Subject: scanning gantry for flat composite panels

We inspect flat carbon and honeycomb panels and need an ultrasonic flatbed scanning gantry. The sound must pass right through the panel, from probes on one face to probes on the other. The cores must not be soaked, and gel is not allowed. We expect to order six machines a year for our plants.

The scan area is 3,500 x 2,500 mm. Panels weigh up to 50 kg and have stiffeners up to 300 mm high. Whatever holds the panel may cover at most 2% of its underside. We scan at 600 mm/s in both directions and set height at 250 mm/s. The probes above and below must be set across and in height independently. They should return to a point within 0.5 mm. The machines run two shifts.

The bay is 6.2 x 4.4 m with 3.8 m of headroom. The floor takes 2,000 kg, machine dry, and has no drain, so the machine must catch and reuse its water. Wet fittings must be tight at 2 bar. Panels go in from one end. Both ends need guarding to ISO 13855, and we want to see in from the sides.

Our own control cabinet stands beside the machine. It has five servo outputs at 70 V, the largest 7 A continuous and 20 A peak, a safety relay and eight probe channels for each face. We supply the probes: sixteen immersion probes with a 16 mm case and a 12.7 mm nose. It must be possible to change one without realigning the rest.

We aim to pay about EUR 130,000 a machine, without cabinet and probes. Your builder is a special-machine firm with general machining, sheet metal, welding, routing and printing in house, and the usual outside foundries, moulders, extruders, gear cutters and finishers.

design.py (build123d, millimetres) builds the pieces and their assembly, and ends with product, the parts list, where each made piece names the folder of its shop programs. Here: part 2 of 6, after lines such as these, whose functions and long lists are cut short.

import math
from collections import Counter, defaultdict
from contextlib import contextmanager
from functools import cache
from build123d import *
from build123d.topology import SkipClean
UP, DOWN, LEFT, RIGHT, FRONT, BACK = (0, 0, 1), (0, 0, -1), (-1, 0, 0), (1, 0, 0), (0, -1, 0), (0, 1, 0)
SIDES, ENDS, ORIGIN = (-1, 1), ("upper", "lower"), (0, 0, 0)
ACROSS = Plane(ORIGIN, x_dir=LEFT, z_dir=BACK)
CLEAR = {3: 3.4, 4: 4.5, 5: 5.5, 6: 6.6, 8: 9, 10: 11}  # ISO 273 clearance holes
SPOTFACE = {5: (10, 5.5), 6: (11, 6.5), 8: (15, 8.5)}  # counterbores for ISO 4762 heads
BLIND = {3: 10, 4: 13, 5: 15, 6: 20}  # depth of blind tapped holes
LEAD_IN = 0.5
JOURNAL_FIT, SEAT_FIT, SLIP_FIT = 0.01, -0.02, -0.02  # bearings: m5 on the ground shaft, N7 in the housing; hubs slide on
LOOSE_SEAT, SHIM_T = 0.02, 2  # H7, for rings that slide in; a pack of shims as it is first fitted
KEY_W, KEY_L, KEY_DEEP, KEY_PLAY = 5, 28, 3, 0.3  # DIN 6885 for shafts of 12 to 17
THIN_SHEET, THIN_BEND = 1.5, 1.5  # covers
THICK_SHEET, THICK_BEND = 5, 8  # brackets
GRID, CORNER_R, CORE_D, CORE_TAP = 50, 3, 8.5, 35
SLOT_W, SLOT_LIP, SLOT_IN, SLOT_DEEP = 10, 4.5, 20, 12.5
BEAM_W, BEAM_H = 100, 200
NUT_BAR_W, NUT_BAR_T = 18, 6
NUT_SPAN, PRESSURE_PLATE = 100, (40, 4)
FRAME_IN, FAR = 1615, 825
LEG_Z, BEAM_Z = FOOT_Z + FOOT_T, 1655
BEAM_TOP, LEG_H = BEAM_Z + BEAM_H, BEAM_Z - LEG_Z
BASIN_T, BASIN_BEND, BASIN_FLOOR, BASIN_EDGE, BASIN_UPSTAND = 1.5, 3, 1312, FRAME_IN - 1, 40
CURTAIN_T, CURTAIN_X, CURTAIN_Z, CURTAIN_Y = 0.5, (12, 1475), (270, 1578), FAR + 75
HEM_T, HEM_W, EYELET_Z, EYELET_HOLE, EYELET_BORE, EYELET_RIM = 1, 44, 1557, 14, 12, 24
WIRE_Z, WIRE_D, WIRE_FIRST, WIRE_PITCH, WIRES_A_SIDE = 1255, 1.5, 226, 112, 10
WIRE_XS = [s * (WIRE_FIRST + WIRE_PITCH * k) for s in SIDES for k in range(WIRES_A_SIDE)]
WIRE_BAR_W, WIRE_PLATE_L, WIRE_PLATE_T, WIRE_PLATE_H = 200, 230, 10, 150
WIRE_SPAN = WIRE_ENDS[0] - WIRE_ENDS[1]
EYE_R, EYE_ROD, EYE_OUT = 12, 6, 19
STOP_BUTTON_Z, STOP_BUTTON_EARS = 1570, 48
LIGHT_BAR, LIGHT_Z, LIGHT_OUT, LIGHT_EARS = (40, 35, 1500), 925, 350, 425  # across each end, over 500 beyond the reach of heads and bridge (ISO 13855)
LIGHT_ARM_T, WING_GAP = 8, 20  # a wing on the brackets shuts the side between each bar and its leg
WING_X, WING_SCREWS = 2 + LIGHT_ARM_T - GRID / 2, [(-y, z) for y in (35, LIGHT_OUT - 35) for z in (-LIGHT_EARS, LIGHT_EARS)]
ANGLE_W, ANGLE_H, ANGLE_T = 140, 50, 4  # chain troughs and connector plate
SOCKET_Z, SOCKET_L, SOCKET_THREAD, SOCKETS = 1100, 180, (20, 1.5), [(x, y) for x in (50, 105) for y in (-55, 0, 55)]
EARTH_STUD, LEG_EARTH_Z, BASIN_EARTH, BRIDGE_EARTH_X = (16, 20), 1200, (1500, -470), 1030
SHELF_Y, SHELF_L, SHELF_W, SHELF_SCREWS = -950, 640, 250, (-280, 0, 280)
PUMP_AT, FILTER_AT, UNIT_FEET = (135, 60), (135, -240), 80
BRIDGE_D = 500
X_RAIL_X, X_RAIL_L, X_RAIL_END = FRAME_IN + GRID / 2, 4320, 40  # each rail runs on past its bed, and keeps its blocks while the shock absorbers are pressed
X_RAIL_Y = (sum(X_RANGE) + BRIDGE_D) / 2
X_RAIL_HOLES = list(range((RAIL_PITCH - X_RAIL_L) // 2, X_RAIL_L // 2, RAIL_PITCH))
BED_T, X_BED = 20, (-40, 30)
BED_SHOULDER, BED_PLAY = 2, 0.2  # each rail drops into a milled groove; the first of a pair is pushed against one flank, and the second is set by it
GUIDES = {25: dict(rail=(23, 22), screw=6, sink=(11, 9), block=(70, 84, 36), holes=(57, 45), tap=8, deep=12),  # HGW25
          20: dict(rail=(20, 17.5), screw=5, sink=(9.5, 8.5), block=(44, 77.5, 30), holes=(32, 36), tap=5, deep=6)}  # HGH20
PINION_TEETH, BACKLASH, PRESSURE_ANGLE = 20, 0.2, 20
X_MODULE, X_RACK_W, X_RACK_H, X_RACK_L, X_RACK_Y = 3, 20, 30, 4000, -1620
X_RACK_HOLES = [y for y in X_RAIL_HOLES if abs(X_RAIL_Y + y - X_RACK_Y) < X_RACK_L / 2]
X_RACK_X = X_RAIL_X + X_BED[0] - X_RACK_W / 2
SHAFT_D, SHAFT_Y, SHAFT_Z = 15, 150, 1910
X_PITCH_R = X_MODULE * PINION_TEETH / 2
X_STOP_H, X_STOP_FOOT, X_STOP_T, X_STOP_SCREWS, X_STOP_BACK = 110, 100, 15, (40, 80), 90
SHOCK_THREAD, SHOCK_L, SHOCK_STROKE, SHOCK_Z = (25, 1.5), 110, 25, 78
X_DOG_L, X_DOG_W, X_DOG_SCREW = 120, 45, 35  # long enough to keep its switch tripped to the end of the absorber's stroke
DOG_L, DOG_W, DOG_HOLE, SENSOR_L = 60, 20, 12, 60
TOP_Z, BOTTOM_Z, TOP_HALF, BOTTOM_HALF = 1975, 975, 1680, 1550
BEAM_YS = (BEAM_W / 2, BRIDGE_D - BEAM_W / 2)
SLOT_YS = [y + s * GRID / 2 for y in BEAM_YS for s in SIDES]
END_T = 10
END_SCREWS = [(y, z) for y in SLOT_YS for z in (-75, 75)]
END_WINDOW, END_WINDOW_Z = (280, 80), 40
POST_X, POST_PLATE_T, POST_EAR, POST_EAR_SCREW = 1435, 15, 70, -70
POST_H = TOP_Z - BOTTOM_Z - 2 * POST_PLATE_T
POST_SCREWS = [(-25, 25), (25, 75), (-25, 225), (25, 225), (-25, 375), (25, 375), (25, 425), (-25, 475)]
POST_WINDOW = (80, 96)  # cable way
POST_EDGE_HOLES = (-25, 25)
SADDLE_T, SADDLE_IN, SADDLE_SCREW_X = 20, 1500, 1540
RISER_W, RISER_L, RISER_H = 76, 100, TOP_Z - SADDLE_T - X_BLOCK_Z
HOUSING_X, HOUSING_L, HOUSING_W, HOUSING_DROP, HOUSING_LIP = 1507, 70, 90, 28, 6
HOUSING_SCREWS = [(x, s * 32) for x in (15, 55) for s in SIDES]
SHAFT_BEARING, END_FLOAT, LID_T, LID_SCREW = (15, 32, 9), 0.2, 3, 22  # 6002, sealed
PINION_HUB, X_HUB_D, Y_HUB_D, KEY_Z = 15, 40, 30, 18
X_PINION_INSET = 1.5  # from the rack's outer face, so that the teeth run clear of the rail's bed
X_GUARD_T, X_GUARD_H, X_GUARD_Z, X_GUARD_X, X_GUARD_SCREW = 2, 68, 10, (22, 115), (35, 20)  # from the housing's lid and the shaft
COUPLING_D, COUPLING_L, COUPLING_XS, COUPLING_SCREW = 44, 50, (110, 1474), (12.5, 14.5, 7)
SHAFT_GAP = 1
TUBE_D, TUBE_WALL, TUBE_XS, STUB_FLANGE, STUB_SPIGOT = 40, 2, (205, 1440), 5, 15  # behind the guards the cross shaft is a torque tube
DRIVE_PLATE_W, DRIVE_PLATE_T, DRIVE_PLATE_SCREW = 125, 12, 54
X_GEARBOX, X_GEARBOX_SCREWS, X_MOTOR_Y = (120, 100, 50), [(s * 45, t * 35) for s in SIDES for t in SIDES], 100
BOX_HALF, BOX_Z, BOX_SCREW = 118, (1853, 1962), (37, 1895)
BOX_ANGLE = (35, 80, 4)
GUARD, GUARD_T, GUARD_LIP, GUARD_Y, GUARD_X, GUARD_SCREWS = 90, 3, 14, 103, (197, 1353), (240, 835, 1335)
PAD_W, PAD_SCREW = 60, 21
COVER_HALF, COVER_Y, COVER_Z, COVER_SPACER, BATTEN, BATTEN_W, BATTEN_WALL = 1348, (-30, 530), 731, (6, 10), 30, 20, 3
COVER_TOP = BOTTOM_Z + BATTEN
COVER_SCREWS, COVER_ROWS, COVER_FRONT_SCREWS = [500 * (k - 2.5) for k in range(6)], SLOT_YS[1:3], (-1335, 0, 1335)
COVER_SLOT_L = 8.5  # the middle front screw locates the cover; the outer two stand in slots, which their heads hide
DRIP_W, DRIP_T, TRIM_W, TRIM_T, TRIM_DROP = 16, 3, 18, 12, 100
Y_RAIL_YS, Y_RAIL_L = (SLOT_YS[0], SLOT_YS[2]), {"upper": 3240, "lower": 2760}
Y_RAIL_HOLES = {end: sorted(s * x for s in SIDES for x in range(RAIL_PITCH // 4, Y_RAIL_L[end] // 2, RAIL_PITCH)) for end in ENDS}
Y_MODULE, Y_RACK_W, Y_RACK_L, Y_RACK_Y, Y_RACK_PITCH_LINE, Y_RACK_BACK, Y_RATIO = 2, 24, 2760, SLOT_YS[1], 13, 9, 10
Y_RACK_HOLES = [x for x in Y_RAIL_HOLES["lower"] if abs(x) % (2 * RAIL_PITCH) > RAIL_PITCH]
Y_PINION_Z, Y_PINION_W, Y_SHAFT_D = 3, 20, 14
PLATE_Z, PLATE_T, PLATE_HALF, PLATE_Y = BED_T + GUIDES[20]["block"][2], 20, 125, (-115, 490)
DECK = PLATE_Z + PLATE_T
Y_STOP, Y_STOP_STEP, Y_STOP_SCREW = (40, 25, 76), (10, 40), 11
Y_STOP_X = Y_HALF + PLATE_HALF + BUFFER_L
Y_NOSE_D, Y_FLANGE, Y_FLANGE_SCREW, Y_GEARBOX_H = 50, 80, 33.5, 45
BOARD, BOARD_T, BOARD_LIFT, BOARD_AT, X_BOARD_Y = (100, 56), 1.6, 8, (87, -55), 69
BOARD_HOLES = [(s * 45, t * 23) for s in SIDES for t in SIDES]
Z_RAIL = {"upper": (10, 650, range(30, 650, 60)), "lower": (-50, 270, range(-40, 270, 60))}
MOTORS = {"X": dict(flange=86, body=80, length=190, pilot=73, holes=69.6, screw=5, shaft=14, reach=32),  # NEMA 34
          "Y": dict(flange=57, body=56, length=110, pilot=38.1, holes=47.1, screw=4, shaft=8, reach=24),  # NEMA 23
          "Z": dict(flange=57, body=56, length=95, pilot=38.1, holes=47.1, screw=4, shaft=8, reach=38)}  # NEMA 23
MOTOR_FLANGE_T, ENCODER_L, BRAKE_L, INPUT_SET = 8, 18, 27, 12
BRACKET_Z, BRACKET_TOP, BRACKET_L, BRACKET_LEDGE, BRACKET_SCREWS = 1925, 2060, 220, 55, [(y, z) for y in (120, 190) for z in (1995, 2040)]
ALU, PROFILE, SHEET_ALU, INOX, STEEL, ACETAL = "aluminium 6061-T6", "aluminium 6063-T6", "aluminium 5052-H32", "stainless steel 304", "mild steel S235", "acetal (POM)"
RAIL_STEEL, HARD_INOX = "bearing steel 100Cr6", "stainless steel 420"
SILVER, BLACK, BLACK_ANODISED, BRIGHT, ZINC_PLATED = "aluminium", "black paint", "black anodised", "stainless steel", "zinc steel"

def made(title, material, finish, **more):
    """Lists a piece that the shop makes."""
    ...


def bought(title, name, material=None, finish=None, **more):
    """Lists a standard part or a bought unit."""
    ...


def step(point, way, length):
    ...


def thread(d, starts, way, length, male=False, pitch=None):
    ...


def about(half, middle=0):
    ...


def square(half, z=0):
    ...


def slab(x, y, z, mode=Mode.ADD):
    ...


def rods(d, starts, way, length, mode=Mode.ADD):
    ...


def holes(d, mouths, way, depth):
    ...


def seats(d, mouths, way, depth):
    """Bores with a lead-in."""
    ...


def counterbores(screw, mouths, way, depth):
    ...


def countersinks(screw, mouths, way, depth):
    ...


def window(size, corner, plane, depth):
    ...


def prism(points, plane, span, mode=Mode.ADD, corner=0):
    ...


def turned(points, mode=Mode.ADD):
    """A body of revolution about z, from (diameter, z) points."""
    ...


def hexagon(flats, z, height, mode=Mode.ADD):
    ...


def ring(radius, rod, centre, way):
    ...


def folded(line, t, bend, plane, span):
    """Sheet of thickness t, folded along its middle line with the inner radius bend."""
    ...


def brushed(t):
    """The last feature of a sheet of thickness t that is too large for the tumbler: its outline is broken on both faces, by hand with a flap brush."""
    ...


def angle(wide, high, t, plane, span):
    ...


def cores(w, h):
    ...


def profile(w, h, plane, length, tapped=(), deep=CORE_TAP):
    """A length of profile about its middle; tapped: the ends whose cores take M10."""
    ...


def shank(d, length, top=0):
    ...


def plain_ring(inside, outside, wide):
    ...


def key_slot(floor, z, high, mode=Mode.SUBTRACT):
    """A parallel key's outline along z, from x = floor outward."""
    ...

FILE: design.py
@made("Edge webbing", "fabric", "black fabric")
def make_edge_webbing():
    with BuildPart() as band:
        slab(about(HEM_W / 2), (HEM_W + CURTAIN_Z[0] - CURTAIN_Z[1], 0), about(HEM_T / 2))
    return band.part


@bought("Eyelet", "brass sail eyelet 12", "brass C260", "brass")
def make_eyelet():
    grip = (CURTAIN_T + HEM_T) / 2
    with BuildPart() as eyelet:
        turned([(EYELET_BORE, -grip - 1), (EYELET_HOLE, -grip - 1), (EYELET_HOLE, grip), (EYELET_RIM, grip), (EYELET_RIM, grip + 1), (EYELET_BORE, grip + 1)])
    return eyelet.part


@bought("Eyelet ring", "toothed brass ring for sail eyelet 12", "brass C260", "brass")
def make_eyelet_ring():
    return plain_ring(EYELET_HOLE, EYELET_RIM, 1)


@bought("Curtain hook", "curtain eye M5 with snap hook", INOX, BRIGHT, threads=thread(5, [ORIGIN], UP, 10, True))
def make_curtain_hook():
    """The origin is the end beam's underside."""
    rod, eye, snap = 3, 10, 14
    low = EYELET_Z + EYELET_BORE / 2 - rod / 2 - 0.15 - BEAM_Z
    with BuildPart() as hook:
        rods(5, [ORIGIN], UP, 10)
        rods(32, [ORIGIN], DOWN, 3)
        slab(about(1), about(1), (-3, -21))
        ring(eye, rod, (0, 0, -21 - eye), BACK)
        slab(about(1), about(1), (-21 - 2 * eye, low + 2 * snap))
        ring(snap, rod, (0, 0, low + snap), RIGHT)
    return hook.part


@made("Wire bar", PROFILE, SILVER)
def make_wire_bar():
    with BuildPart() as bar:
        profile(WIRE_BAR_W, GRID, Plane.YZ, 2 * (FRAME_IN - WIRE_PLATE_T), SIDES)
    return bar.part


WIRE_BAR_Y = WIRE_BAR_W / 2 - WIRE_PLATE_L
WIRE_BAR_SCREWS, WIRE_PLATE_SLOTS = [WIRE_BAR_Y + y for y, _ in cores(WIRE_BAR_W, GRID)], about(GRID / 2, -GRID)


@made("Wire bar plate", ALU, SILVER)
def make_wire_bar_plate():
    """y = 0 is its far end; turned over, it serves the left side."""
    with BuildPart() as plate:
        slab((-WIRE_PLATE_T, 0), (-WIRE_PLATE_L, 0), about(WIRE_PLATE_H / 2))
        countersinks(10, [(0, y, 0) for y in WIRE_BAR_SCREWS], LEFT, WIRE_PLATE_T)
        holes(CLEAR[8], [(0, y, z) for y in WIRE_PLATE_SLOTS for z in about(NUT_SPAN / 2)], LEFT, WIRE_PLATE_T)
    return plate.part


def nut_bar(d, places):
    """A long slot nut: z = 0 is the profile's face."""
    with BuildPart() as bar:
        slab(about(max(places) + 30), about(NUT_BAR_W / 2), (-SLOT_LIP - NUT_BAR_T, -SLOT_LIP))
        holes(d, [(x, 0, -SLOT_LIP) for x in places], DOWN, NUT_BAR_T)
    return bar.part


@made("Wire nut bar", INOX, BRIGHT)
def make_wire_nut_bar():
    return nut_bar(6, WIRE_XS)


@bought("Eye bolt", "collared eye bolt M6, stainless", INOX, BRIGHT, threads=thread(6, [ORIGIN], DOWN, 11, True))
def make_eye_bolt():
    with BuildPart() as bolt:
        turned([*shank(6, 11), (16, 0), (16, 3), (4, 6.5), (0, 6.5)])
        ring(EYE_R, EYE_ROD, (0, 0, EYE_OUT), BACK)
    return bolt.part


@bought("Support wire", "stainless strand 1 x 19, 1.5, 1.9 kN, with two thimble eyes, ferrules and a turnbuckle", INOX, BRIGHT, grams=120)
def make_support_wire():  # the turnbuckle, at the far end beyond the jets' reach, draws it to 700 N: the rated load then sags the bed by 26
    thimble, rod, frame = 10, 3, 90
    eye = WIRE_SPAN / 2 - (EYE_OUT + EYE_R - EYE_ROD / 2 - rod / 2 + thimble)
    with BuildPart() as wire:
        rods(WIRE_D, [(0, thimble - eye, 0)], BACK, 2 * (eye - thimble))
        for s in SIDES:
            ring(thimble, rod, (0, s * eye, 0), RIGHT)
        rods(6, [(0, thimble + 4 - eye, 0), (0, eye - 210, 0)], BACK, 18)
        rods(5, [(0, eye - thimble - 2, 0)], FRONT, 170)
        rods(11, [(0, eye - 50, 0)], FRONT, frame)
    return wire.part


WING_SEATS = [(WING_X, y, z) for y, z in WING_SCREWS]
WING_THREADS = thread(5, WING_SEATS, LEFT, LIGHT_ARM_T)


def light_bar():
    """The origin is the leg's face, at a slot; the bar looks along -x."""
    (deep, wide, long), t = LIGHT_BAR, LIGHT_ARM_T
    with BuildPart() as bar:
        slab(about(deep / 2, -GRID / 2 - deep / 2 + 2), about(wide / 2, -LIGHT_OUT), about(long / 2))
        for z in about(LIGHT_EARS):
            prism([(20, 0), (2 - GRID / 2, 0), (2 - GRID / 2, -LIGHT_OUT - wide / 2), (WING_X, -LIGHT_OUT - wide / 2), (WING_X, -t), (20, -t)], Plane.XY, about(20, z))
            holes(CLEAR[8], [(0, 0, z)], FRONT, t)
        holes(5, WING_SEATS, LEFT, t)
    return bar.part


@bought("Light curtain sender", "safety light curtain type 4, 1500 high, 14 resolution, 24 V, IP67, with two stand-off brackets: sender", ALU, "#f0c000 paint", grams=1900, threads=WING_THREADS)
def make_light_sender():
    return light_bar()


@bought("Light curtain receiver", "safety light curtain type 4, 1500 high, 14 resolution, 24 V, IP67, with two stand-off brackets: receiver", ALU, "#f0c000 paint", grams=1900, threads=WING_THREADS)
def make_light_receiver():
    return light_bar()


STOP_BUTTON = "emergency stop station, two NC contacts 24 V, IP66"


@bought("Stop button box", STOP_BUTTON, "ABS", "grey plastic", grams=120)
def make_stop_button_box():
    with BuildPart() as box:
        slab(about(38), (-23, 45), (0, 42))
        slab(about(STOP_BUTTON_EARS + 8), about(10), (0, 2))
        holes(CLEAR[5], [(x, 0, 0) for x in about(STOP_BUTTON_EARS)], UP, 2)
    return box.part


@bought("Stop button lid", STOP_BUTTON, "ABS", "#f0c000 plastic", grams=60)
def make_stop_button_lid():
    with BuildPart() as lid:
        slab(about(38), (-23, 45), (42, 70))
        fillet(lid.edges().group_by(Axis.Z)[-1], 3)
    return lid.part


@bought("Stop button knob", STOP_BUTTON, "ABS", "#c0281e plastic", grams=30)
def make_stop_button_knob():
    with BuildPart() as knob:
        rods(24, [(0, 11, 70)], UP, 14)
        rods(40, [(0, 11, 84)], UP, 14)
        fillet(knob.edges().sort_by(Axis.Z)[-1], 6)
    return knob.part


@made("Connector plate", PROFILE, SILVER)
def make_connector_plate():
    with BuildPart() as plate:
        angle(ANGLE_W, ANGLE_H, ANGLE_T, Plane.XZ, about(SOCKET_L / 2))
        holes(CLEAR[8], [(0, y, ANGLE_H - 20) for y in about(GRID / 2)], RIGHT, ANGLE_T)
        holes(SOCKET_THREAD[0] + 0.5, [(x, y, 0) for x, y in SOCKETS], UP, ANGLE_T)
    return plate.part


def circular_connector(key):
    """key: its key's angle. Each of the leg's six has another, so that no plug fits a wrong one."""
    with BuildPart() as socket:
        turned([(0, -8), (14, -8), (14, -24), (18, -24), (18, -10), (20, -10), (20, 0), (26, 0), (26, 28), (20, 36), (0, 36)])
        hexagon(27, 0, 6)
        with Locations(Rot(0, 0, key) * Pos(0, 7, -16)):
            Box(2, 2, 16)
    return socket.part


def connector(title, poles, key):
    name = f"{poles}, key at {key} degrees, with cord grip, M20 x 1.5 shank, IP67"

    @bought(title, name, "zinc", "nickel", grams=100, threads=thread(SOCKET_THREAD[0], [ORIGIN], DOWN, 10, True, SOCKET_THREAD[1]))
    def make_connector():
        return circular_connector(key)
    return make_connector


make_pump_inlet = connector("Pump inlet", "mains inlet connector, 2 poles and leading earth, 250 V 16 A", 10)
make_probe_socket = connector("Probe socket", "connector with eight coaxial contacts", 20)
make_lower_probe_socket = connector("Lower probe socket", "connector with eight coaxial contacts", 30)
make_service_socket = connector("Service socket", "signal connector, 24 pins, 24 V", 40)
make_power_inlet = connector("Power inlet", "motor power inlet connector, 12 poles, 100 V 10 A, 20 A peak", 50)
make_signal_socket = connector("Signal socket", "signal connector, 55 pins", 0)
make_loom_socket = connector("Loom socket", "bulkhead connector with eight coaxial contacts and its plug for a conduit", 0)
LEG_SOCKETS = (make_pump_inlet, make_probe_socket, make_lower_probe_socket, make_service_socket, make_power_inlet, make_signal_socket)


def lock_ring(d, flats, high):
    with BuildPart() as nut:
        hexagon(flats, 0, high)
        holes(d, [ORIGIN], UP, high)
    return nut.part


@bought("Socket nut", "lock nut M20 x 1.5 for a connector", "brass CW617N", "nickel", threads=thread(SOCKET_THREAD[0], [ORIGIN], UP, 4, pitch=SOCKET_THREAD[1]))
def make_socket_nut():
    return lock_ring(SOCKET_THREAD[0], 24, 4)


def earth_post():
    d, high = EARTH_STUD
    rods(d, [ORIGIN], UP, high - 6)
    hexagon(13, high - 6, 6)


@bought("Earth stud", "earth stud M8 for a profile's slot, with toothed washer, ring lugs and nut", INOX, BRIGHT, threads=thread(8, [ORIGIN], DOWN, 11, True))
def make_earth_stud():
    with BuildPart() as stud:
        turned([*shank(8, 11), (0, 0)])
        earth_post()
    return stud.part


@bought("Weld stud", "earth stud M8 to weld on, with ring lug and nut", INOX, BRIGHT)
def make_weld_stud():
    with BuildPart() as stud:
        rods(CLEAR[8] - 0.2, [ORIGIN], DOWN, BASIN_T)
        earth_post()
    return stud.part


@made("Pump shelf", SHEET_ALU, SILVER)
@brushed(THICK_SHEET)
def make_pump_shelf():
    t = THICK_SHEET
    with BuildPart() as shelf:
        folded([(t / 2, 2 * GRID), (t / 2, -t / 2), (SHELF_W, -t / 2)], t, THICK_BEND, Plane.XZ, about(SHELF_L / 2))
        holes(CLEAR[8], [(0, y, 1.5 * GRID) for y in SHELF_SCREWS], RIGHT, t)
        holes(CLEAR[8], [(x + s * UNIT_FEET, y, 0) for x, y in (PUMP_AT, FILTER_AT) for s in SIDES], DOWN, t)
    return shelf.part


def unit_foot():
    slab(about(UNIT_FEET + 14), about(45), (0, 8))
    holes(CLEAR[8], [(x, 0, 0) for x in about(UNIT_FEET)], UP, 8)


@bought("Pump", "self-priming centrifugal pump 230 V 550 W, 60 l/min at 2 bar, IP55, with strainer, dry-run switch and thermal protector", INOX, "#1f4e9c paint", grams=8500)
def make_pump():
    with BuildPart() as pump:
        unit_foot()
        slab(about(35), about(40), (8, 40))
        rods(126, [(0, -110, 90)], BACK, 210)
        rods(160, [(0, 100, 90)], BACK, 65)
        slab(about(40), (-70, 30), (140, 185))
        rods(32, [(0, 165, 90)], BACK, 40)
        rods(25, [(0, 132, 160)], UP, 50)
    return pump.part


FILTER = "cartridge filter 10 inch with air vent and solenoid valve 24 V 8 W"


@bought("Filter", FILTER, "PP", "#2a62c8 plastic", grams=1800)
def make_filter():
    with BuildPart() as housing:
        unit_foot()
        turned([(0, 8), (104, 8), (116, 270), (130, 270), (130, 340), (0, 340)])
        rods(25, [(0, 55, 310)], BACK, 50)
    return housing.part


@bought("Water valve", FILTER, "brass CW617N", "brass", grams=600)
def make_water_valve():
    with BuildPart() as valve:
        turned([(0, 340), (44, 340), (44, 400), (25, 400), (25, 430), (0, 430)])
        slab((15, 70), about(18), (350, 392))
    return valve.part


# ---------------------------------------------------------------- guides, racks and motors

def guide_rail(size, span, places):
    """Along x; z = 0 is its seat."""
    guide = GUIDES[size]
    (wide, high), waist = guide["rail"], 2.5
    half = [(wide / 2, 0), (wide / 2, 0.25 * high), (wide / 2 - waist, 0.4 * high), (wide / 2 - waist, 0.55 * high), (wide / 2, 0.7 * high), (wide / 2, high - 1), (wide / 2 - 1, high)]
    with BuildPart() as rail:
        prism(half + [(-y, z) for y, z in half[::-1]], Plane.YZ, span)
        holes(CLEAR[guide["screw"]], [(x, 0, high) for x in places], DOWN, high)
        holes(guide["sink"][0], [(x, 0, high) for x in places], DOWN, guide["sink"][1])
    return rail.part


def block_holes(size, x=0, y=0):
    across, along = GUIDES[size]["holes"]
    return [(x + s * along / 2, y + t * across / 2) for s in SIDES for t in SIDES]


def guide_block(size):
    guide = GUIDES[size]
    (wide, long, high), (rail_w, rail_h), wiper, play = guide["block"], guide["rail"], 11, 0.05
    half = [(rail_w / 2 + play, 0), (rail_w / 2 + play, 0.35 * rail_h), (rail_w / 2 - 2.5 + play, 0.45 * rail_h), (rail_w / 2 - 2.5 + play, 0.55 * rail_h - play),
            (rail_w / 2 + play, 0.7 * rail_h - play), (rail_w / 2 + play, rail_h + play)]
    with BuildPart() as block:
        slab(about(long / 2), about(min(wide / 2 - 1, 23)), (5, high - 1))
        slab(about(long / 2 - wiper), about(wide / 2), (high - 14, high))
        prism(half + [(-y, z) for y, z in half[::-1]], Plane.YZ, about(long / 2), Mode.SUBTRACT)
        holes(guide["tap"], [(x, y, high) for x, y in block_holes(size)], DOWN, guide["deep"])
    return block.part


def block_threads(size):
    guide = GUIDES[size]
    return thread(guide["tap"], [(x, y, guide["block"][2]) for x, y in block_holes(size)], DOWN, guide["deep"])


GUIDE_25, GUIDE_20 = "linear guide size 25, plated, flanged blocks with double wipers", "linear guide size 20, plated, blocks with double wipers"


@bought("X rail", GUIDE_25, RAIL_STEEL, "steel")
def make_x_rail():
    return guide_rail(25, about(X_RAIL_L / 2 + X_RAIL_END), X_RAIL_HOLES)


@bought("X block", GUIDE_25, RAIL_STEEL, "blackened steel", grams=590, threads=block_threads(25))
def make_x_block():
    return guide_block(25)


@bought("Upper Y rail", GUIDE_20, RAIL_STEEL, "steel")
def make_upper_y_rail():
    return guide_rail(20, about(Y_RAIL_L["upper"] / 2), Y_RAIL_HOLES["upper"])


@bought("Lower Y rail", GUIDE_20, RAIL_STEEL, "steel")
def make_lower_y_rail():
    return guide_rail(20, about(Y_RAIL_L["lower"] / 2), Y_RAIL_HOLES["lower"])


@bought("Upper Z rail", GUIDE_20, RAIL_STEEL, "steel")
def make_upper_z_rail():
    return guide_rail(20, Z_RAIL["upper"][:2], Z_RAIL["upper"][2])


@bought("Lower Z rail", GUIDE_20, RAIL_STEEL, "steel")
def make_lower_z_rail():
    return guide_rail(20, Z_RAIL["lower"][:2], Z_RAIL["lower"][2])


@bought("Guide block", GUIDE_20, RAIL_STEEL, "blackened steel", grams=300, threads=block_threads(20))
def make_guide_block():
    return guide_block(20)


def rack(module, span, back, wide):
    """Along x with its teeth toward +y; the pitch line is y = 0, and a gap lies at x = 0."""
    pitch, lean = math.pi * module, math.tan(math.radians(PRESSURE_ANGLE))
    flank = [(pitch / 4 + module * lean, module), (pitch / 4 - 1.25 * module * lean, -1.25 * module)]
    gaps = range(math.ceil(span[0] / pitch + 0.5), math.floor(span[1] / pitch - 0.5) + 1)
    teeth = [(k * pitch + x, y) for k in reversed(gaps) for x, y in flank + [(-x, y) for x, y in flank[::-1]]]
    prism([(span[0], module), (span[0], -back), (span[1], -back), (span[1], module), *teeth], Plane.XY, about(wide / 2))

@bought("X rack", "rack module 3, 20 x 30 x 4000, plated", "steel C45", "steel")
def make_x_rack():  # sold in lengths that butt; drawn as one
    with BuildPart() as bar:
        rack(X_MODULE, about(X_RACK_L / 2, X_RACK_Y - SHAFT_Y), X_RACK_H - X_MODULE, X_RACK_W)
        holes(CLEAR[6], [(X_RAIL_Y + y - SHAFT_Y, BEAM_TOP + BED_T / 2 - SHAFT_Z + X_PITCH_R, -X_RACK_W / 2) for y in X_RACK_HOLES], UP, X_RACK_W)
    return bar.part


@bought("Y rack", "rack module 2, 24 x 24 x 2760, plated", "steel C45", "steel")
def make_y_rack():  # in butted lengths too
    with BuildPart() as bar:
        rack(Y_MODULE, about(Y_RACK_L / 2), Y_RACK_PITCH_LINE + Y_RACK_BACK, Y_RACK_W)
        holes(CLEAR[5], [(x, -Y_RACK_PITCH_LINE, -Y_RACK_W / 2) for x in Y_RACK_HOLES], UP, Y_RACK_W)
    return bar.part


def key_top(shaft):
    return shaft / 2 - KEY_DEEP + KEY_W


def pinion_thread(wide, bore, hub):
    return thread(6, [(hub / 2, 0, wide + PINION_HUB / 2)], LEFT, hub / 2 - key_top(bore))


def pinion(module, wide, bore, hub):
    """Involute teeth from z = 0, one of them on +x; the keyway lies on +x, and the hub's set screw presses on the key."""
    pitch_r, alpha = module * PINION_TEETH / 2, math.radians(PRESSURE_ANGLE)
    base_r, root_r = pitch_r * math.cos(alpha), pitch_r - 1.25 * module

    def flank(r, side):
        roll = math.acos(min(base_r / r, 1))
        turn = (math.pi * module / 2 - BACKLASH) / (2 * pitch_r) + math.tan(alpha) - alpha - math.tan(roll) + roll
        return r * math.cos(turn), side * r * math.sin(turn)

    with BuildSketch() as tooth:
        with BuildLine():
            for s in SIDES:
                ThreePointArc(*[flank(r, s) for r in (base_r, pitch_r, pitch_r + module)])
            Line(*[flank(pitch_r + module, s) for s in SIDES])
            Polyline(flank(base_r, -1), flank(root_r - 1, -1), flank(root_r - 1, 1), flank(base_r, 1))
        make_face()
    with BuildPart() as wheel:
        with BuildSketch():
            Circle(root_r)
            with PolarLocations(0, PINION_TEETH):
                add(tooth.sketch)
        extrude(amount=wide)
        rods(hub, [(0, 0, wide)], UP, PINION_HUB)
        seats(bore, [ORIGIN], UP, wide + PINION_HUB)
        slab((0, key_top(bore) + KEY_PLAY), about((KEY_W - SLIP_FIT) / 2), (0, wide + PINION_HUB), Mode.SUBTRACT)
        holes(6, [(0, 0, wide + PINION_HUB / 2)], RIGHT, hub / 2)
    return wheel.part


@bought("X pinion", "pinion module 3, 20 teeth, hardened, bore 15 with keyway", "steel C45", "blackened steel", threads=pinion_thread(X_RACK_W, SHAFT_D, X_HUB_D))
def make_x_pinion():
    return pinion(X_MODULE, X_RACK_W, SHAFT_D, X_HUB_D)


@bought("Y pinion", "pinion module 2, 20 teeth, hardened, bore 14 with keyway", "steel C45", "blackened steel", threads=pinion_thread(Y_PINION_W, Y_SHAFT_D, Y_HUB_D))
def make_y_pinion():
    return pinion(Y_MODULE, Y_PINION_W, Y_SHAFT_D, Y_HUB_D)


def motor_case(axis, hole):
    """The flange's face is z = 0, the shaft points up, the power socket lies on +x."""
    m = MOTORS[axis]
    with BuildPart() as case:
        slab(about(m["flange"] / 2), about(m["flange"] / 2), (-MOTOR_FLANGE_T, 0))
        fillet(case.edges().filter_by(Axis.Z), 4)
        rods(m["body"], [ORIGIN], DOWN, m["length"])
        rods(m["pilot"] - 0.05, [ORIGIN], UP, 2)
        slab((0, m["body"] / 2 + 12), about(10), about(10, 22 - m["length"]))
        holes(hole, square(m["holes"] / 2), DOWN, MOTOR_FLANGE_T)
        holes(m["shaft"] + 0.1, [(0, 0, 2)], DOWN, m["length"] + 2)
        holes(0.6 * m["body"] + 1, [(0, 0, -14)], DOWN, m["length"] - 28)
    return case.part


def motor_rotor(axis, tail):
    m = MOTORS[axis]
    d, drum, end = m["shaft"], 0.6 * m["body"], -m["length"] - tail
    with BuildPart() as rotor:
        turned([(0, end), (d, end), (d, 14.1 - m["length"]), (drum, 14.1 - m["length"]), (drum, -14.1), (d, -14.1), (d, m["reach"] - LEAD_IN), (d - 2 * LEAD_IN, m["reach"]), (0, m["reach"])])
        slab((d / 2 - 1, d), about(d), (4, m["reach"]), Mode.SUBTRACT)
    return rotor.part


def motor_stage(axis, z, long, deep):
    """A brake or encoder on the motor's tail."""
    m = MOTORS[axis]
    with BuildPart() as stage:
        rods(m["body"] - 4, [(0, 0, z)], DOWN, long)
        rods(10, [(0, 0, z - long / 2)], RIGHT, m["body"] / 2 + 6)
        holes(m["shaft"] + 0.1, [(0, 0, z)], DOWN, deep)
    return stage.part


X_MOTOR = "DC servo motor 70 V 400 W, 1.27 Nm at 3000 rpm, IP65, with 24 V spring brake of 3 Nm and 2500-line encoder"
Y_MOTOR = "DC servo motor 70 V 200 W, 0.64 Nm at 3000 rpm, IP65, with 2500-line encoder"
Z_MOTOR = "DC servo motor 70 V 100 W, 0.32 Nm at 3000 rpm, IP65, with 24 V spring brake of 0.5 Nm and 2500-line encoder"


@bought("X motor", X_MOTOR, STEEL, BLACK, grams=3300)
def make_x_motor():
    return motor_case("X", CLEAR[5])


@bought("X rotor", X_MOTOR, "steel C45", "copper", grams=1300)
def make_x_rotor():
    return motor_rotor("X", BRAKE_L + 12)


@bought("X brake", X_MOTOR, STEEL, "steel", grams=700)
def make_x_brake():
    return motor_stage("X", -MOTORS["X"]["length"], BRAKE_L, BRAKE_L)


@bought("X encoder", X_MOTOR, "PC", "dark grey plastic", grams=100)
def make_x_encoder():
    return motor_stage("X", -MOTORS["X"]["length"] - BRAKE_L, ENCODER_L, 13)


@bought("Y motor", Y_MOTOR, STEEL, BLACK, grams=1000)
def make_y_motor():
    return motor_case("Y", CLEAR[4])


@bought("Y rotor", Y_MOTOR, "steel C45", "copper", grams=400)
def make_y_rotor():
    return motor_rotor("Y", 12)


@bought("Y encoder", Y_MOTOR, "PC", "dark grey plastic", grams=60)
def make_y_encoder():
    return motor_stage("Y", -MOTORS["Y"]["length"], ENCODER_L, 13)


@bought("Z motor", Z_MOTOR, STEEL, BLACK, grams=750, threads=thread(4, square(MOTORS["Z"]["holes"] / 2), DOWN, MOTOR_FLANGE_T))
def make_z_motor():
    return motor_case("Z", 4)


@bought("Z rotor", Z_MOTOR, "steel C45", "copper", grams=300)
def make_z_rotor():
    return motor_rotor("Z", BRAKE_L + 12)


@bought("Z brake", Z_MOTOR, STEEL, "steel", grams=280)
def make_z_brake():
    return motor_stage("Z", -MOTORS["Z"]["length"], BRAKE_L, BRAKE_L)


@bought("Z encoder", Z_MOTOR, "PC", "dark grey plastic", grams=60)
def make_z_encoder():
    return motor_stage("Z", -MOTORS["Z"]["length"] - BRAKE_L, ENCODER_L, 13)


def input_hub(axis, long):
    """A gearbox's input, in its motor's coordinates."""
    m = MOTORS[axis]
    with BuildPart() as hub:
        turned([(0, 4), (m["shaft"] + 12, 4), (m["shaft"] + 12, m["reach"] + 4), (10, m["reach"] + 4), (10, long), (0, long)])
        seats(m["shaft"], [(0, 0, 4)], UP, m["reach"] - 3)
        holes(5, [(0, 0, INPUT_SET)], RIGHT, m["shaft"])
        holes(5, [(m["shaft"] / 2, 0, INPUT_SET)], RIGHT, 7)
    return hub.part


def input_threads(axis):
    return thread(5, [(MOTORS[axis]["shaft"] / 2 + 6, 0, INPUT_SET)], LEFT, 7)


X_GEAR, Y_GEAR = "right-angle gearbox 15:1 with through shaft 15, 60 Nm", "planetary gearbox 10:1, size 60, long nose, 20 Nm"
X_GEARBOX_TOP, X_WHEEL_D, X_JOURNAL_D = TOP_Z - DRIVE_PLATE_T - SHAFT_Z, 70, 25


@bought("X gearbox", X_GEAR, "aluminium A380", "grey paint", grams=3200,
        threads=thread(6, [(x, y, X_GEARBOX_TOP) for x, y in X_GEARBOX_SCREWS], DOWN, 16) + thread(5, [(x, X_MOTOR_Y, z) for x, z, _ in square(MOTORS["X"]["holes"] / 2)], FRONT, 12))
def make_x_gearbox():
    """The origin is where its axes cross."""
    m, (wide, long, drop) = MOTORS["X"], X_GEARBOX
    with BuildPart() as case:
        slab(about(wide / 2), about(long / 2), (-drop, X_GEARBOX_TOP))
        slab(about(m["flange"] / 2), (0, X_MOTOR_Y), about(m["flange"] / 2))
        holes(X_JOURNAL_D + 0.1, [(-wide / 2, 0, 0)], RIGHT, wide)
        holes(X_WHEEL_D + 2, [(-15.1, 0, 0)], RIGHT, 30.2)
        holes(10.1, [ORIGIN], BACK, X_MOTOR_Y)
        holes(m["shaft"] + 13, [(0, X_MOTOR_Y, 0)], FRONT, m["reach"] + 4.1)
        seats(m["pilot"], [(0, X_MOTOR_Y, 0)], FRONT, 3)
        holes(9, [(0, X_MOTOR_Y - INPUT_SET, 0)], RIGHT, m["flange"])
        holes(5, [(x, X_MOTOR_Y, z) for x, z, _ in square(m["holes"] / 2)], FRONT, 12)
        holes(6, [(x, y, X_GEARBOX_TOP) for x, y in X_GEARBOX_SCREWS], DOWN, 16)
    return case.part


@bought("X gearbox output", X_GEAR, "alloy steel 42CrMo4", "steel", grams=1100)
def make_x_gearbox_output():
    with BuildPart() as shaft:
        plain_shaft(2 * (COUPLING_XS[0] - SHAFT_GAP))
        rods(X_JOURNAL_D, [(0, 0, -X_GEARBOX[0] / 2 - 2)], UP, X_GEARBOX[0] + 4)
        rods(X_WHEEL_D, [(0, 0, -15)], UP, 30)
    return shaft.part


@bought("X gearbox input", X_GEAR, "alloy steel 42CrMo4", "steel", grams=150, threads=input_threads("X"))
def make_x_gearbox_input():
    return input_hub("X", X_MOTOR_Y - X_WHEEL_D / 2 - 0.5)


Y_NOSE_L = DECK - Y_PINION_Z - Y_PINION_W - PINION_HUB - 2


@bought("Y gearbox", Y_GEAR, "aluminium A380", "grey paint", grams=650, threads=thread(4, square(MOTORS["Y"]["holes"] / 2, Y_GEARBOX_H), DOWN, 10))
def make_y_gearbox():
    """The origin is the face of its flange."""
    m, top = MOTORS["Y"], (0, 0, Y_GEARBOX_H)
    with BuildPart() as case:
        turned([(0, -Y_NOSE_L), (Y_NOSE_D - 2, -Y_NOSE_L), (Y_NOSE_D - 0.05, 1 - Y_NOSE_L), (Y_NOSE_D - 0.05, 0), (m["body"], 0), (m["body"], Y_GEARBOX_H), (0, Y_GEARBOX_H)])
        slab(about(Y_FLANGE / 2), about(Y_FLANGE / 2), (0, 10))
        slab(about(m["flange"] / 2), about(m["flange"] / 2), (Y_GEARBOX_H - 10, Y_GEARBOX_H))
        holes(Y_SHAFT_D + 0.1, [(0, 0, -Y_NOSE_L)], UP, Y_NOSE_L)
        holes(41, [(0, 0, -0.1)], UP, 10.2)
        holes(10.1, [top], DOWN, Y_GEARBOX_H)
        holes(m["shaft"] + 13, [top], DOWN, m["reach"] + 4.1)
        seats(m["pilot"], [top], DOWN, 3)
        holes(9, [step(top, DOWN, INPUT_SET)], RIGHT, m["flange"])
        holes(4, square(m["holes"] / 2, Y_GEARBOX_H), DOWN, 10)
        holes(CLEAR[5], square(Y_FLANGE_SCREW), UP, 10)
    return case.part


@bought("Y gearbox output", Y_GEAR, "alloy steel 42CrMo4", "steel", grams=250)
def make_y_gearbox_output():
    end = Y_PINION_Z - DECK
    with BuildPart() as shaft:
        turned([(0, end), (Y_SHAFT_D - 1, end), (Y_SHAFT_D, end + LEAD_IN), (Y_SHAFT_D, 0), (40, 0), (40, 10), (0, 10)])
        key_slot(Y_SHAFT_D / 2 - KEY_DEEP, end + KEY_Z, KEY_W)
    return shaft.part


@bought("Y gearbox input", Y_GEAR, "alloy steel 42CrMo4", "steel", grams=60, threads=input_threads("Y"))
def make_y_gearbox_input():
    return input_hub("Y", Y_GEARBOX_H - 10.5)


def plain_shaft(length):
    turned([(0, -length / 2), (SHAFT_D - 2 * LEAD_IN, -length / 2), (SHAFT_D, LEAD_IN - length / 2), (SHAFT_D, length / 2 - LEAD_IN), (SHAFT_D - 2 * LEAD_IN, length / 2), (0, length / 2)])


# ---------------------------------------------------------------- X axis

def rail_groove(size):
    return about((GUIDES[size]["rail"][0] + BED_PLAY) / 2)


@made("X bed", ALU, SILVER)
def make_x_bed():  # two lengths a side, which the router takes
    """Along y, about the rail's middle line; z = 0 lies on the beam."""
    half, top = X_RAIL_L / 4, BED_T + BED_SHOULDER
    places = [y - half for y in X_RAIL_HOLES if y > 0]
    with BuildPart() as bed:
        slab(X_BED, about(half), (0, top))
        slab(rail_groove(25), about(half), (BED_T, top), Mode.SUBTRACT)
        holes(CLEAR[6], [(0, y, 0) for y in places], UP, BED_T)
        holes(6, [(X_BED[0], y, BED_T / 2) for y in places], RIGHT, BLIND[6])
    return bed.part


@made("X nut bar", INOX, BRIGHT)
def make_x_nut_bar():
    return nut_bar(6, X_RAIL_HOLES)


@made("X stop", PROFILE, SILVER)
def make_x_stop():
    with BuildPart() as stop:
        angle(X_STOP_FOOT, X_STOP_H, X_STOP_T, Plane.YZ, about(BEAM_W / 2))
        holes(CLEAR[8], [(x, y, 0) for x in about(GRID / 2) for y in X_STOP_SCREWS], UP, X_STOP_T)
        holes(SHOCK_THREAD[0], [(0, 0, SHOCK_Z)], BACK, X_STOP_T)
    return stop.part


@bought("Shock absorber", "self-compensating shock absorber M25 x 1.5, stroke 25, 130 J, stainless", INOX, BRIGHT, grams=290,
        threads=thread(SHOCK_THREAD[0], [(0, 0, -SHOCK_STROKE)], DOWN, SHOCK_L, True, SHOCK_THREAD[1]))
def make_shock_absorber():  # two of them take the unbraked bridge's 100 J and the drive's push
    """z = 0 is the face of its button."""
    with BuildPart() as absorber:
        turned([*shank(SHOCK_THREAD[0], SHOCK_STROKE + SHOCK_L, -SHOCK_STROKE), (8, -SHOCK_STROKE), (8, -4), (20, -4), (20, 0), (0, 0)])
    return absorber.part


@bought("Shock absorber nut", "lock nut M25 x 1.5 for a shock absorber", INOX, BRIGHT, threads=thread(SHOCK_THREAD[0], [ORIGIN], UP, 8, pitch=SHOCK_THREAD[1]))
def make_shock_absorber_nut():
    return lock_ring(SHOCK_THREAD[0], 32, 8)


@made("X dog", STEEL, ZINC_PLATED)
def make_x_dog():
    with BuildPart() as dog:
        slab((-DOG_HOLE, X_DOG_W - DOG_HOLE), about(X_DOG_L / 2), (0, DOG_W))
        counterbores(8, [(0, y, DOG_W) for y in about(X_DOG_SCREW)], DOWN, DOG_W)
    return dog.part


@made("Switch dog", STEEL, ZINC_PLATED)
def make_switch_dog():
    with BuildPart() as dog:
        slab((-DOG_HOLE, DOG_L - DOG_HOLE), about(DOG_W / 2), (0, DOG_W))
        counterbores(8, [(0, 0, DOG_W)], DOWN, DOG_W)
    return dog.part


@made("Riser", ALU, SILVER)
def make_riser():
    with BuildPart() as riser:
        slab(about(RISER_L / 2), about(RISER_W / 2), (0, RISER_H))
        holes(CLEAR[8], [(x, y, 0) for x, y in block_holes(25)], UP, RISER_H)
    return riser.part


def saddle_screws():
    return [(x, y) for middle in BEAM_YS for y, x in block_holes(25, middle, X_RAIL_X)]


@made("Saddle", ALU, SILVER)
def make_saddle():
    """The origin is over the rail, in the middle of the bridge. Both sides take the same saddle."""
    middle = BRIDGE_D / 2
    with BuildPart() as saddle:
        slab((SADDLE_IN - X_RAIL_X, TOP_HALF - X_RAIL_X), about(middle), (-SADDLE_T, 0))
        counterbores(8, [(x - X_RAIL_X, y - middle, 0) for x, y in saddle_screws()], DOWN, SADDLE_T)
        holes(CLEAR[8], [(SADDLE_SCREW_X - X_RAIL_X, y - middle, 0) for y in SLOT_YS], DOWN, SADDLE_T)
        holes(CLEAR[6], [(HOUSING_X + x - X_RAIL_X, s * (SHAFT_Y - middle) + y, 0) for s in SIDES for x, y in HOUSING_SCREWS], DOWN, SADDLE_T)
    return saddle.part


HOUSING_TOP, HOUSING_BORE, HOUSING_THROUGH = TOP_Z - SADDLE_T - SHIM_T - SHAFT_Z, HOUSING_L - HOUSING_LIP, 25


@made("Pinion housing", ALU, SILVER)
def make_pinion_housing():
    """The shaft lies along x, and x = 0 is the lid's face. The bearings slide in, and shims on its top set the pinion's mesh."""
    with BuildPart() as housing:
        slab((0, HOUSING_L), about(HOUSING_W / 2), (-HOUSING_DROP, HOUSING_TOP))
        holes(HOUSING_THROUGH, [ORIGIN], RIGHT, HOUSING_L)
        seats(SHAFT_BEARING[1] + LOOSE_SEAT, [ORIGIN], RIGHT, HOUSING_BORE)
        holes(4, [(0, y, z) for y, z, _ in square(LID_SCREW)], RIGHT, BLIND[4])
        holes(6, [(x, y, HOUSING_TOP) for x, y in HOUSING_SCREWS], DOWN, BLIND[6])
        for s in SIDES:
            holes(4, [(X_GUARD_SCREW[0], s * HOUSING_W / 2, z) for z in about(X_GUARD_SCREW[1], X_GUARD_Z)], (0, -s, 0), BLIND[4])
    return housing.part


@made("X pinion guard", STEEL, BLACK)
def make_x_pinion_guard():
    """Screwed to the housing's back, it runs round the pinion to the housing's front corner."""
    t, (first, last) = X_GUARD_T, X_GUARD_X
    back, front = (HOUSING_W + t) / 2, (t - HOUSING_W) / 2
    with BuildPart() as guard:
        folded([(first, back), (last, back), (last, front), (HOUSING_L + 0.5, front)], t, t, Plane.XY, about(X_GUARD_H / 2))
        holes(CLEAR[4], [(X_GUARD_SCREW[0], HOUSING_W / 2, z) for z in about(X_GUARD_SCREW[1])], BACK, t)
    return guard.part


@made("Housing lid", INOX, BRIGHT)
def make_housing_lid():
    with BuildPart() as lid:
        with BuildSketch():
            RectangleRounded(2 * HOUSING_DROP, 2 * HOUSING_DROP, 4)
        extrude(amount=LID_T)
        holes(HOUSING_THROUGH, [ORIGIN], UP, LID_T)
        holes(CLEAR[4], square(LID_SCREW), UP, LID_T)
    return lid.part


# The pinion shaft along z, from the lid's face: its inner end, its shoulders, its outer end
PINION_SHAFT = (COUPLING_XS[1] + SHAFT_GAP - HOUSING_X, SHAFT_BEARING[2], HOUSING_BORE - SHAFT_BEARING[2] - END_FLOAT, X_RACK_X + X_RACK_W / 2 - X_PINION_INSET + PINION_HUB - HOUSING_X)
SHAFT_END_D, SHAFT_SEAT_D, SHAFT_SEAT_L, SHOULDER_D, FLAT_DEEP = SHAFT_D + SLIP_FIT, SHAFT_D + JOURNAL_FIT, SHAFT_BEARING[2] + 1, 19, 1
X_PINION_Z = PINION_SHAFT[3] - PINION_HUB - X_RACK_W


@made("Pinion shaft", "stainless steel 303", BRIGHT)
def make_pinion_shaft():
    first, left, right, last = PINION_SHAFT
    with BuildPart() as shaft:
        turned([(0, first), (SHAFT_D - 2 * LEAD_IN, first), (SHAFT_END_D, first + LEAD_IN), (SHAFT_END_D, last - LEAD_IN), (SHAFT_D - 2 * LEAD_IN, last), (0, last)])
        rods(SHAFT_SEAT_D, [(0, 0, left - SHAFT_SEAT_L)], UP, right - left + 2 * SHAFT_SEAT_L)
        rods(SHOULDER_D, [(0, 0, left)], UP, right - left)
        key_slot(SHAFT_D / 2 - KEY_DEEP, X_PINION_Z + KEY_Z, KEY_W)
    return shaft.part


@made("Cross shaft", INOX, BRIGHT)
def make_cross_shaft():
    return plain_ring(TUBE_D - 2 * TUBE_WALL, TUBE_D, TUBE_XS[1] - TUBE_XS[0])


STUB_LS = (TUBE_XS[0] - COUPLING_XS[0] - SHAFT_GAP, COUPLING_XS[1] - SHAFT_GAP - TUBE_XS[1])
STUB_SPIGOT_D, STUB_ROOT = TUBE_D - 2 * TUBE_WALL - 0.1, 1


def stub_outline(length):
    """(diameter, z) from the free end; z = 0 lies on the tube's end."""
    return [(SHAFT_D - 2 * LEAD_IN, length), (SHAFT_D, length - LEAD_IN), (SHAFT_D, STUB_FLANGE + STUB_ROOT), (SHAFT_D + 2 * STUB_ROOT, STUB_FLANGE), (TUBE_D, STUB_FLANGE), (TUBE_D, 0),
            (STUB_SPIGOT_D, 0), (STUB_SPIGOT_D, 1 - STUB_SPIGOT), (STUB_SPIGOT_D - 2, -STUB_SPIGOT)]


def stub(length):
    with BuildPart() as end:
        turned([(0, length), *stub_outline(length), (0, -STUB_SPIGOT)])
    return end.part


@made("Inner stub", INOX, BRIGHT)
def make_inner_stub():
    return stub(STUB_LS[0])


@made("Outer stub", INOX, BRIGHT)
def make_outer_stub():
    return stub(STUB_LS[1])


COUPLING_SEATS = [(COUPLING_SCREW[1], COUPLING_SCREW[2], COUPLING_SCREW[0] * (k - 1.5)) for k in range(4)]  # two over each shaft


@bought("Coupling", "rigid clamp coupling, bore 15, 60 Nm", INOX, BRIGHT, threads=thread(5, [(x, -1, z) for x, _, z in COUPLING_SEATS], FRONT, 14))
def make_coupling():
    with BuildPart() as coupling:
        rods(COUPLING_D, [(0, 0, -COUPLING_L / 2)], UP, COUPLING_L)
        for s in SIDES:
            seats(SHAFT_D, [(0, 0, s * COUPLING_L / 2)], (0, 0, -s), COUPLING_L / 2)
        slab((0, COUPLING_D), about(1), about(COUPLING_L), Mode.SUBTRACT)
        holes(SPOTFACE[5][0], COUPLING_SEATS, BACK, COUPLING_D)
        holes(CLEAR[5], COUPLING_SEATS, FRONT, COUPLING_SCREW[2])
        holes(5, COUPLING_SEATS, FRONT, COUPLING_D)
    return coupling.part


SPLIT_SEATS = [(s * x, y, z) for x, y, z in COUPLING_SEATS for s in SIDES]


def coupling_half(side):
    rods(COUPLING_D, [(0, 0, -COUPLING_L / 2)], UP, COUPLING_L)
    holes(SHAFT_D, [(0, 0, -COUPLING_L / 2)], UP, COUPLING_L)
    slab(about(COUPLING_D), (side * 0.5, -side * COUPLING_D), about(COUPLING_L), Mode.SUBTRACT)


@bought("Coupling shell", "two-piece rigid coupling, bore 15, 60 Nm: tapped half", INOX, BRIGHT, threads=thread(5, [(x, -0.5, z) for x, _, z in SPLIT_SEATS], FRONT, 14))
def make_coupling_shell():
    with BuildPart() as half:
        coupling_half(-1)
        holes(5, SPLIT_SEATS, FRONT, COUPLING_D)
    return half.part


@bought("Coupling cap", "two-piece rigid coupling, bore 15, 60 Nm: counterbored half", INOX, BRIGHT)
def make_coupling_cap():
    with BuildPart() as half:
        coupling_half(1)
        holes(SPOTFACE[5][0], SPLIT_SEATS, BACK, COUPLING_D)
        holes(CLEAR[5], SPLIT_SEATS, FRONT, COUPLING_SCREW[2])
    return half.part


PLATE_SCREW_YS = (SLOT_YS[0], SLOT_YS[3])


@made("Gearbox plate", ALU, SILVER)
def make_gearbox_plate():
    with BuildPart() as plate:
        slab(about(DRIVE_PLATE_W / 2), (0, BRIDGE_D), (-DRIVE_PLATE_T, 0))
        holes(CLEAR[8], [(x, y, 0) for x in about(DRIVE_PLATE_SCREW) for y in PLATE_SCREW_YS], DOWN, DRIVE_PLATE_T)
        holes(CLEAR[6], [(x, SHAFT_Y + y, 0) for x, y in X_GEARBOX_SCREWS], DOWN, DRIVE_PLATE_T)
        holes(3, [(x, X_BOARD_Y + y, 0) for x, y in BOARD_HOLES], DOWN, DRIVE_PLATE_T)
    return plate.part


@made("Box angle", PROFILE, SILVER)
def make_box_angle():
    wide, high, t = BOX_ANGLE
    with BuildPart() as bracket:
        angle(wide, high, t, Plane.YZ, about(DRIVE_PLATE_W / 2))
        holes(CLEAR[8], [(x, SLOT_YS[0] - THIN_SHEET, 0) for x in about(DRIVE_PLATE_SCREW)], UP, t)
        holes(4, [(x, 0, TOP_Z - DRIVE_PLATE_T - BOX_SCREW[1]) for x in about(BOX_SCREW[0])], BACK, t)
    return bracket.part


def folded_pan(half, span, side, ends, lip=0):
    """A floor on z = 0 with two side walls, which turn in to x = lip if that is given, and the end walls that have a height."""
    t, seam, relief = THIN_SHEET, 0.5, THIN_SHEET + THIN_BEND + 0.5
    x = half - t / 2
    wall = [(x, side - t / 2), (lip, side - t / 2)] if lip else [(x, side)]

    def inset(by):
        return span[0] + by * bool(ends[0]), span[1] - by * bool(ends[1])

    with BuildPart() as pan:
        folded([(-u, z) for u, z in wall[::-1]] + [(-x, t / 2), (x, t / 2)] + wall, t, THIN_BEND, ACROSS, inset(relief))
        for s in SIDES:
            folded([(s * u, z) for u, z in [(x, relief), *wall]], t, THIN_BEND, ACROSS, inset(t + seam))
        for s, y, high in zip(SIDES, span, ends):
            if high:
                folded([(y - s * 2 * relief, t / 2), (y - s * t / 2, t / 2), (y - s * t / 2, high)], t, THIN_BEND, Plane.YZ, about(half - relief))
                slab(about(half), (y, y - s * t), (relief, high))
    return pan.part


@made("Central box", INOX, BRIGHT)
@brushed(THIN_SHEET)
def make_central_box():
    high, notch = BOX_Z[1] - BOX_Z[0], COUPLING_D + 6
    with BuildPart() as box:
        add(folded_pan(BOX_HALF, (0, BRIDGE_D), high, (high, high)))
        window((notch, 2 * (BOX_Z[1] - SHAFT_Z) + notch), 10, Plane.YZ.offset(-BOX_HALF).shift_origin((-BOX_HALF, SHAFT_Y, high)), 2 * BOX_HALF)
        holes(CLEAR[4], [(x, 0, BOX_SCREW[1] - BOX_Z[0]) for x in about(BOX_SCREW[0])], BACK, BRIDGE_D)
    return box.part


GUARD_SCREW_Y, PAD_L = GUARD_Y + 20, 140


@made("Guard pad", ALU, SILVER)
def make_guard_pad():
    with BuildPart() as pad:
        slab(about(PAD_W / 2), (0, PAD_L), (-POST_PLATE_T, 0))
        holes(CLEAR[5], [(x, SLOT_YS[1], 0) for x in about(PAD_SCREW)], DOWN, POST_PLATE_T)
        holes(5, [(0, GUARD_SCREW_Y, 0)], DOWN, POST_PLATE_T)
    return pad.part


@made("Right guard", PROFILE, SILVER)
def make_right_guard():
    """The origin is the upper front edge, in the middle of the bridge."""
    with BuildPart() as guard:
        angle(GUARD, -GUARD, GUARD_T, Plane.YZ, GUARD_X)
        slab(GUARD_X, (0, GUARD_LIP), (-GUARD, GUARD_T - GUARD))
        holes(CLEAR[5], [(x, GUARD_SCREW_Y - GUARD_Y, 0) for x in GUARD_SCREWS], DOWN, GUARD_T)
    return guard.part


def mirrored(part):
    with BuildPart() as other:
        mirror(part, about=Plane.YZ)
    return other.part


@made("Left guard", PROFILE, SILVER)
def make_left_guard():
    return mirrored(make_right_guard())


# ---------------------------------------------------------------- bridge

def bridge_beam(half):
    with BuildPart() as beam:
        profile(BEAM_W, BEAM_H, Plane.YZ, 2 * (half - END_T), SIDES)
    return beam.part


@made("Top beam", PROFILE, SILVER)
def make_top_beam():
    return bridge_beam(TOP_HALF)


@made("Bottom beam", PROFILE, SILVER)
def make_bottom_beam():
    return bridge_beam(BOTTOM_HALF)


@made("End plate", ALU, SILVER)
def make_end_plate():
    """z = 0 is its outer face."""
    middle = BRIDGE_D / 2
    with BuildPart() as plate:
        slab(about(middle), about(BEAM_H / 2), (-END_T, 0))
        window(END_WINDOW, 10, Plane((0, END_WINDOW_Z, -END_T)), END_T)
        countersinks(10, [(y - middle, z, 0) for y, z in END_SCREWS], DOWN, END_T)
        holes(6, [(y - middle, z - TOP_Z - BEAM_H / 2, 0) for y, z in BRACKET_SCREWS], DOWN, END_T)
    return plate.part


def post(deep):
    with BuildPart() as upright:
        profile(BEAM_W, deep, Plane.XY, POST_H, SIDES)
    return upright.part


@made("Post", PROFILE, SILVER)
def make_post():
    return post(BEAM_W)


@made("Wide post", PROFILE, SILVER)
def make_wide_post():
    return post(BEAM_H)


@made("Post plate", ALU, SILVER)
def make_post_plate():
    """z = 0 lies on the beams, and the ear points to -x."""
    with BuildPart() as plate:
        slab((-GRID - POST_EAR, GRID), (0, BRIDGE_D), (-POST_PLATE_T, 0))
        window(POST_WINDOW, 8, Plane((0, SHAFT_Y, -POST_PLATE_T)), POST_PLATE_T)
        countersinks(10, [(x, y, 0) for x, y in POST_SCREWS], DOWN, POST_PLATE_T)
        holes(CLEAR[8], [(POST_EAR_SCREW, y, 0) for y in SLOT_YS], DOWN, POST_PLATE_T)
        holes(5, [(GUARD_SCREWS[-1] - POST_X, GUARD_SCREW_Y, 0)], DOWN, POST_PLATE_T)
        holes(5, [(x, 0, -POST_PLATE_T / 2) for x in POST_EDGE_HOLES], BACK, 9)
    return plate.part


@made("Mirrored post plate", ALU, SILVER)
def make_mirrored_post_plate():
    return mirrored(make_post_plate())


@bought("Tie mount", "screw-on cable tie mount 40 x 40", "PA6", "grey plastic")
def make_tie_mount():
    with BuildPart() as mount:
        slab(about(20), about(20), (0, 3))
        slab(about(20), about(5), (0, 11))
        slab(about(12), about(6), (3, 12), Mode.SUBTRACT)
        holes(CLEAR[5], [ORIGIN], UP, 3)
    return mount.part

def y_bed(end, span):
    """Along x; z = 0 lies on the beam."""
    top = BED_T + BED_SHOULDER
    slab(span, about(GRID / 2), (0, top))
    slab(span, rail_groove(20), (BED_T, top), Mode.SUBTRACT)
    holes(CLEAR[5], [(x, 0, 0) for x in Y_RAIL_HOLES[end] if x > span[0]], UP, BED_T)


Y_STOP_SCREWS = about(Y_STOP_SCREW, Y_STOP_X + Y_STOP[0] / 2)


@made("Upper Y bed", ALU, SILVER)
def make_upper_y_bed():  # two lengths a rail, which the router takes
    with BuildPart() as bed:
        y_bed("upper", (0, Y_RAIL_L["upper"] / 2))
        for s in SIDES:
            holes(6, [(x, s * GRID / 2, BED_T / 2) for x in Y_STOP_SCREWS], (0, -s, 0), 16)
    return bed.part


@made("Lower Y bed", ALU, SILVER)
def make_lower_y_bed():
    with BuildPart() as bed:
        y_bed("lower", about(Y_RAIL_L["lower"] / 2))
        holes(5, [(x, -GRID / 2, BED_T / 2) for x in COVER_FRONT_SCREWS], BACK, 16)
    return bed.part


@made("Y nut bar", INOX, BRIGHT)
def make_y_nut_bar():
    return nut_bar(5, Y_RAIL_HOLES["lower"])


@made("Long Y nut bar", INOX, BRIGHT)
def make_long_y_nut_bar():
    return nut_bar(5, Y_RAIL_HOLES["upper"])


@made("Y stop", ALU, SILVER)
def make_y_stop():
    wide, deep, high = Y_STOP
    with BuildPart() as stop:
        slab(about(wide / 2), (-deep, 0), (0, high))
        slab((0, wide / 2 + Y_STOP_STEP[0]), (-deep, 0), (0, Y_STOP_STEP[1]))
        counterbores(6, [(x, -deep, BED_T / 2) for x in about(Y_STOP_SCREW)], BACK, deep)
        holes(6, [(-wide / 2, -deep / 2, PLATE_Z + PLATE_T / 2)], RIGHT, 14)
    return stop.part


@made("Mirrored Y stop", ALU, SILVER)
def make_mirrored_y_stop():
    return mirrored(make_y_stop())


@made("Batten", ALU, SILVER)
def make_batten():
    with BuildPart() as bar:
        slab(about(COVER_SCREWS[-1] + GRID), about(BATTEN_W / 2), about(BATTEN / 2))
        slab(about(COVER_SCREWS[-1] + GRID), about(BATTEN_W / 2 - BATTEN_WALL), about(BATTEN / 2 - BATTEN_WALL), Mode.SUBTRACT)
        holes(CLEAR[5], [(x, 0, -BATTEN / 2) for x in COVER_SCREWS], UP, BATTEN)
    return bar.part


@made("Cover top", INOX, "chrome")
@brushed(THIN_SHEET)
def make_cover_top():  # welded from flat sheets, as the cover is longer than the brake
    with BuildPart() as sheet:
        slab(about(COVER_HALF), COVER_Y, (0, THIN_SHEET))
        holes(CLEAR[5], [(x, y, 0) for x in COVER_SCREWS for y in COVER_ROWS], UP, THIN_SHEET)
    return sheet.part


def cover_skirt():
    slab(about(COVER_HALF), (COVER_Z - COVER_TOP, 0), (-THIN_SHEET, 0))


@made("Cover front", INOX, BRIGHT)
@brushed(THIN_SHEET)
def make_cover_front():
    left, middle, right = [(x, BOTTOM_Z - BEAM_H - BED_T / 2 - COVER_TOP, 0) for x in COVER_FRONT_SCREWS]
    with BuildPart() as sheet:
        cover_skirt()
        holes(CLEAR[5], [middle], DOWN, THIN_SHEET)
        with BuildSketch():
            with Locations(left, right):
                SlotOverall(COVER_SLOT_L, CLEAR[5])
        extrude(amount=-THIN_SHEET, mode=Mode.SUBTRACT)
    return sheet.part


@made("Cover back", INOX, BRIGHT)
@brushed(THIN_SHEET)
def make_cover_back():
    with BuildPart() as sheet:
        cover_skirt()
    return sheet.part


@made("Drip lip", INOX, "chrome")
def make_drip_lip():
    with BuildPart() as bar:
        slab(about(COVER_HALF), about(DRIP_T / 2), about(DRIP_W / 2))
    return bar.part


@made("Cover spacer", INOX, BRIGHT)
def make_cover_spacer():
    return plain_ring(*COVER_SPACER, -COVER_Y[0] - THIN_SHEET)
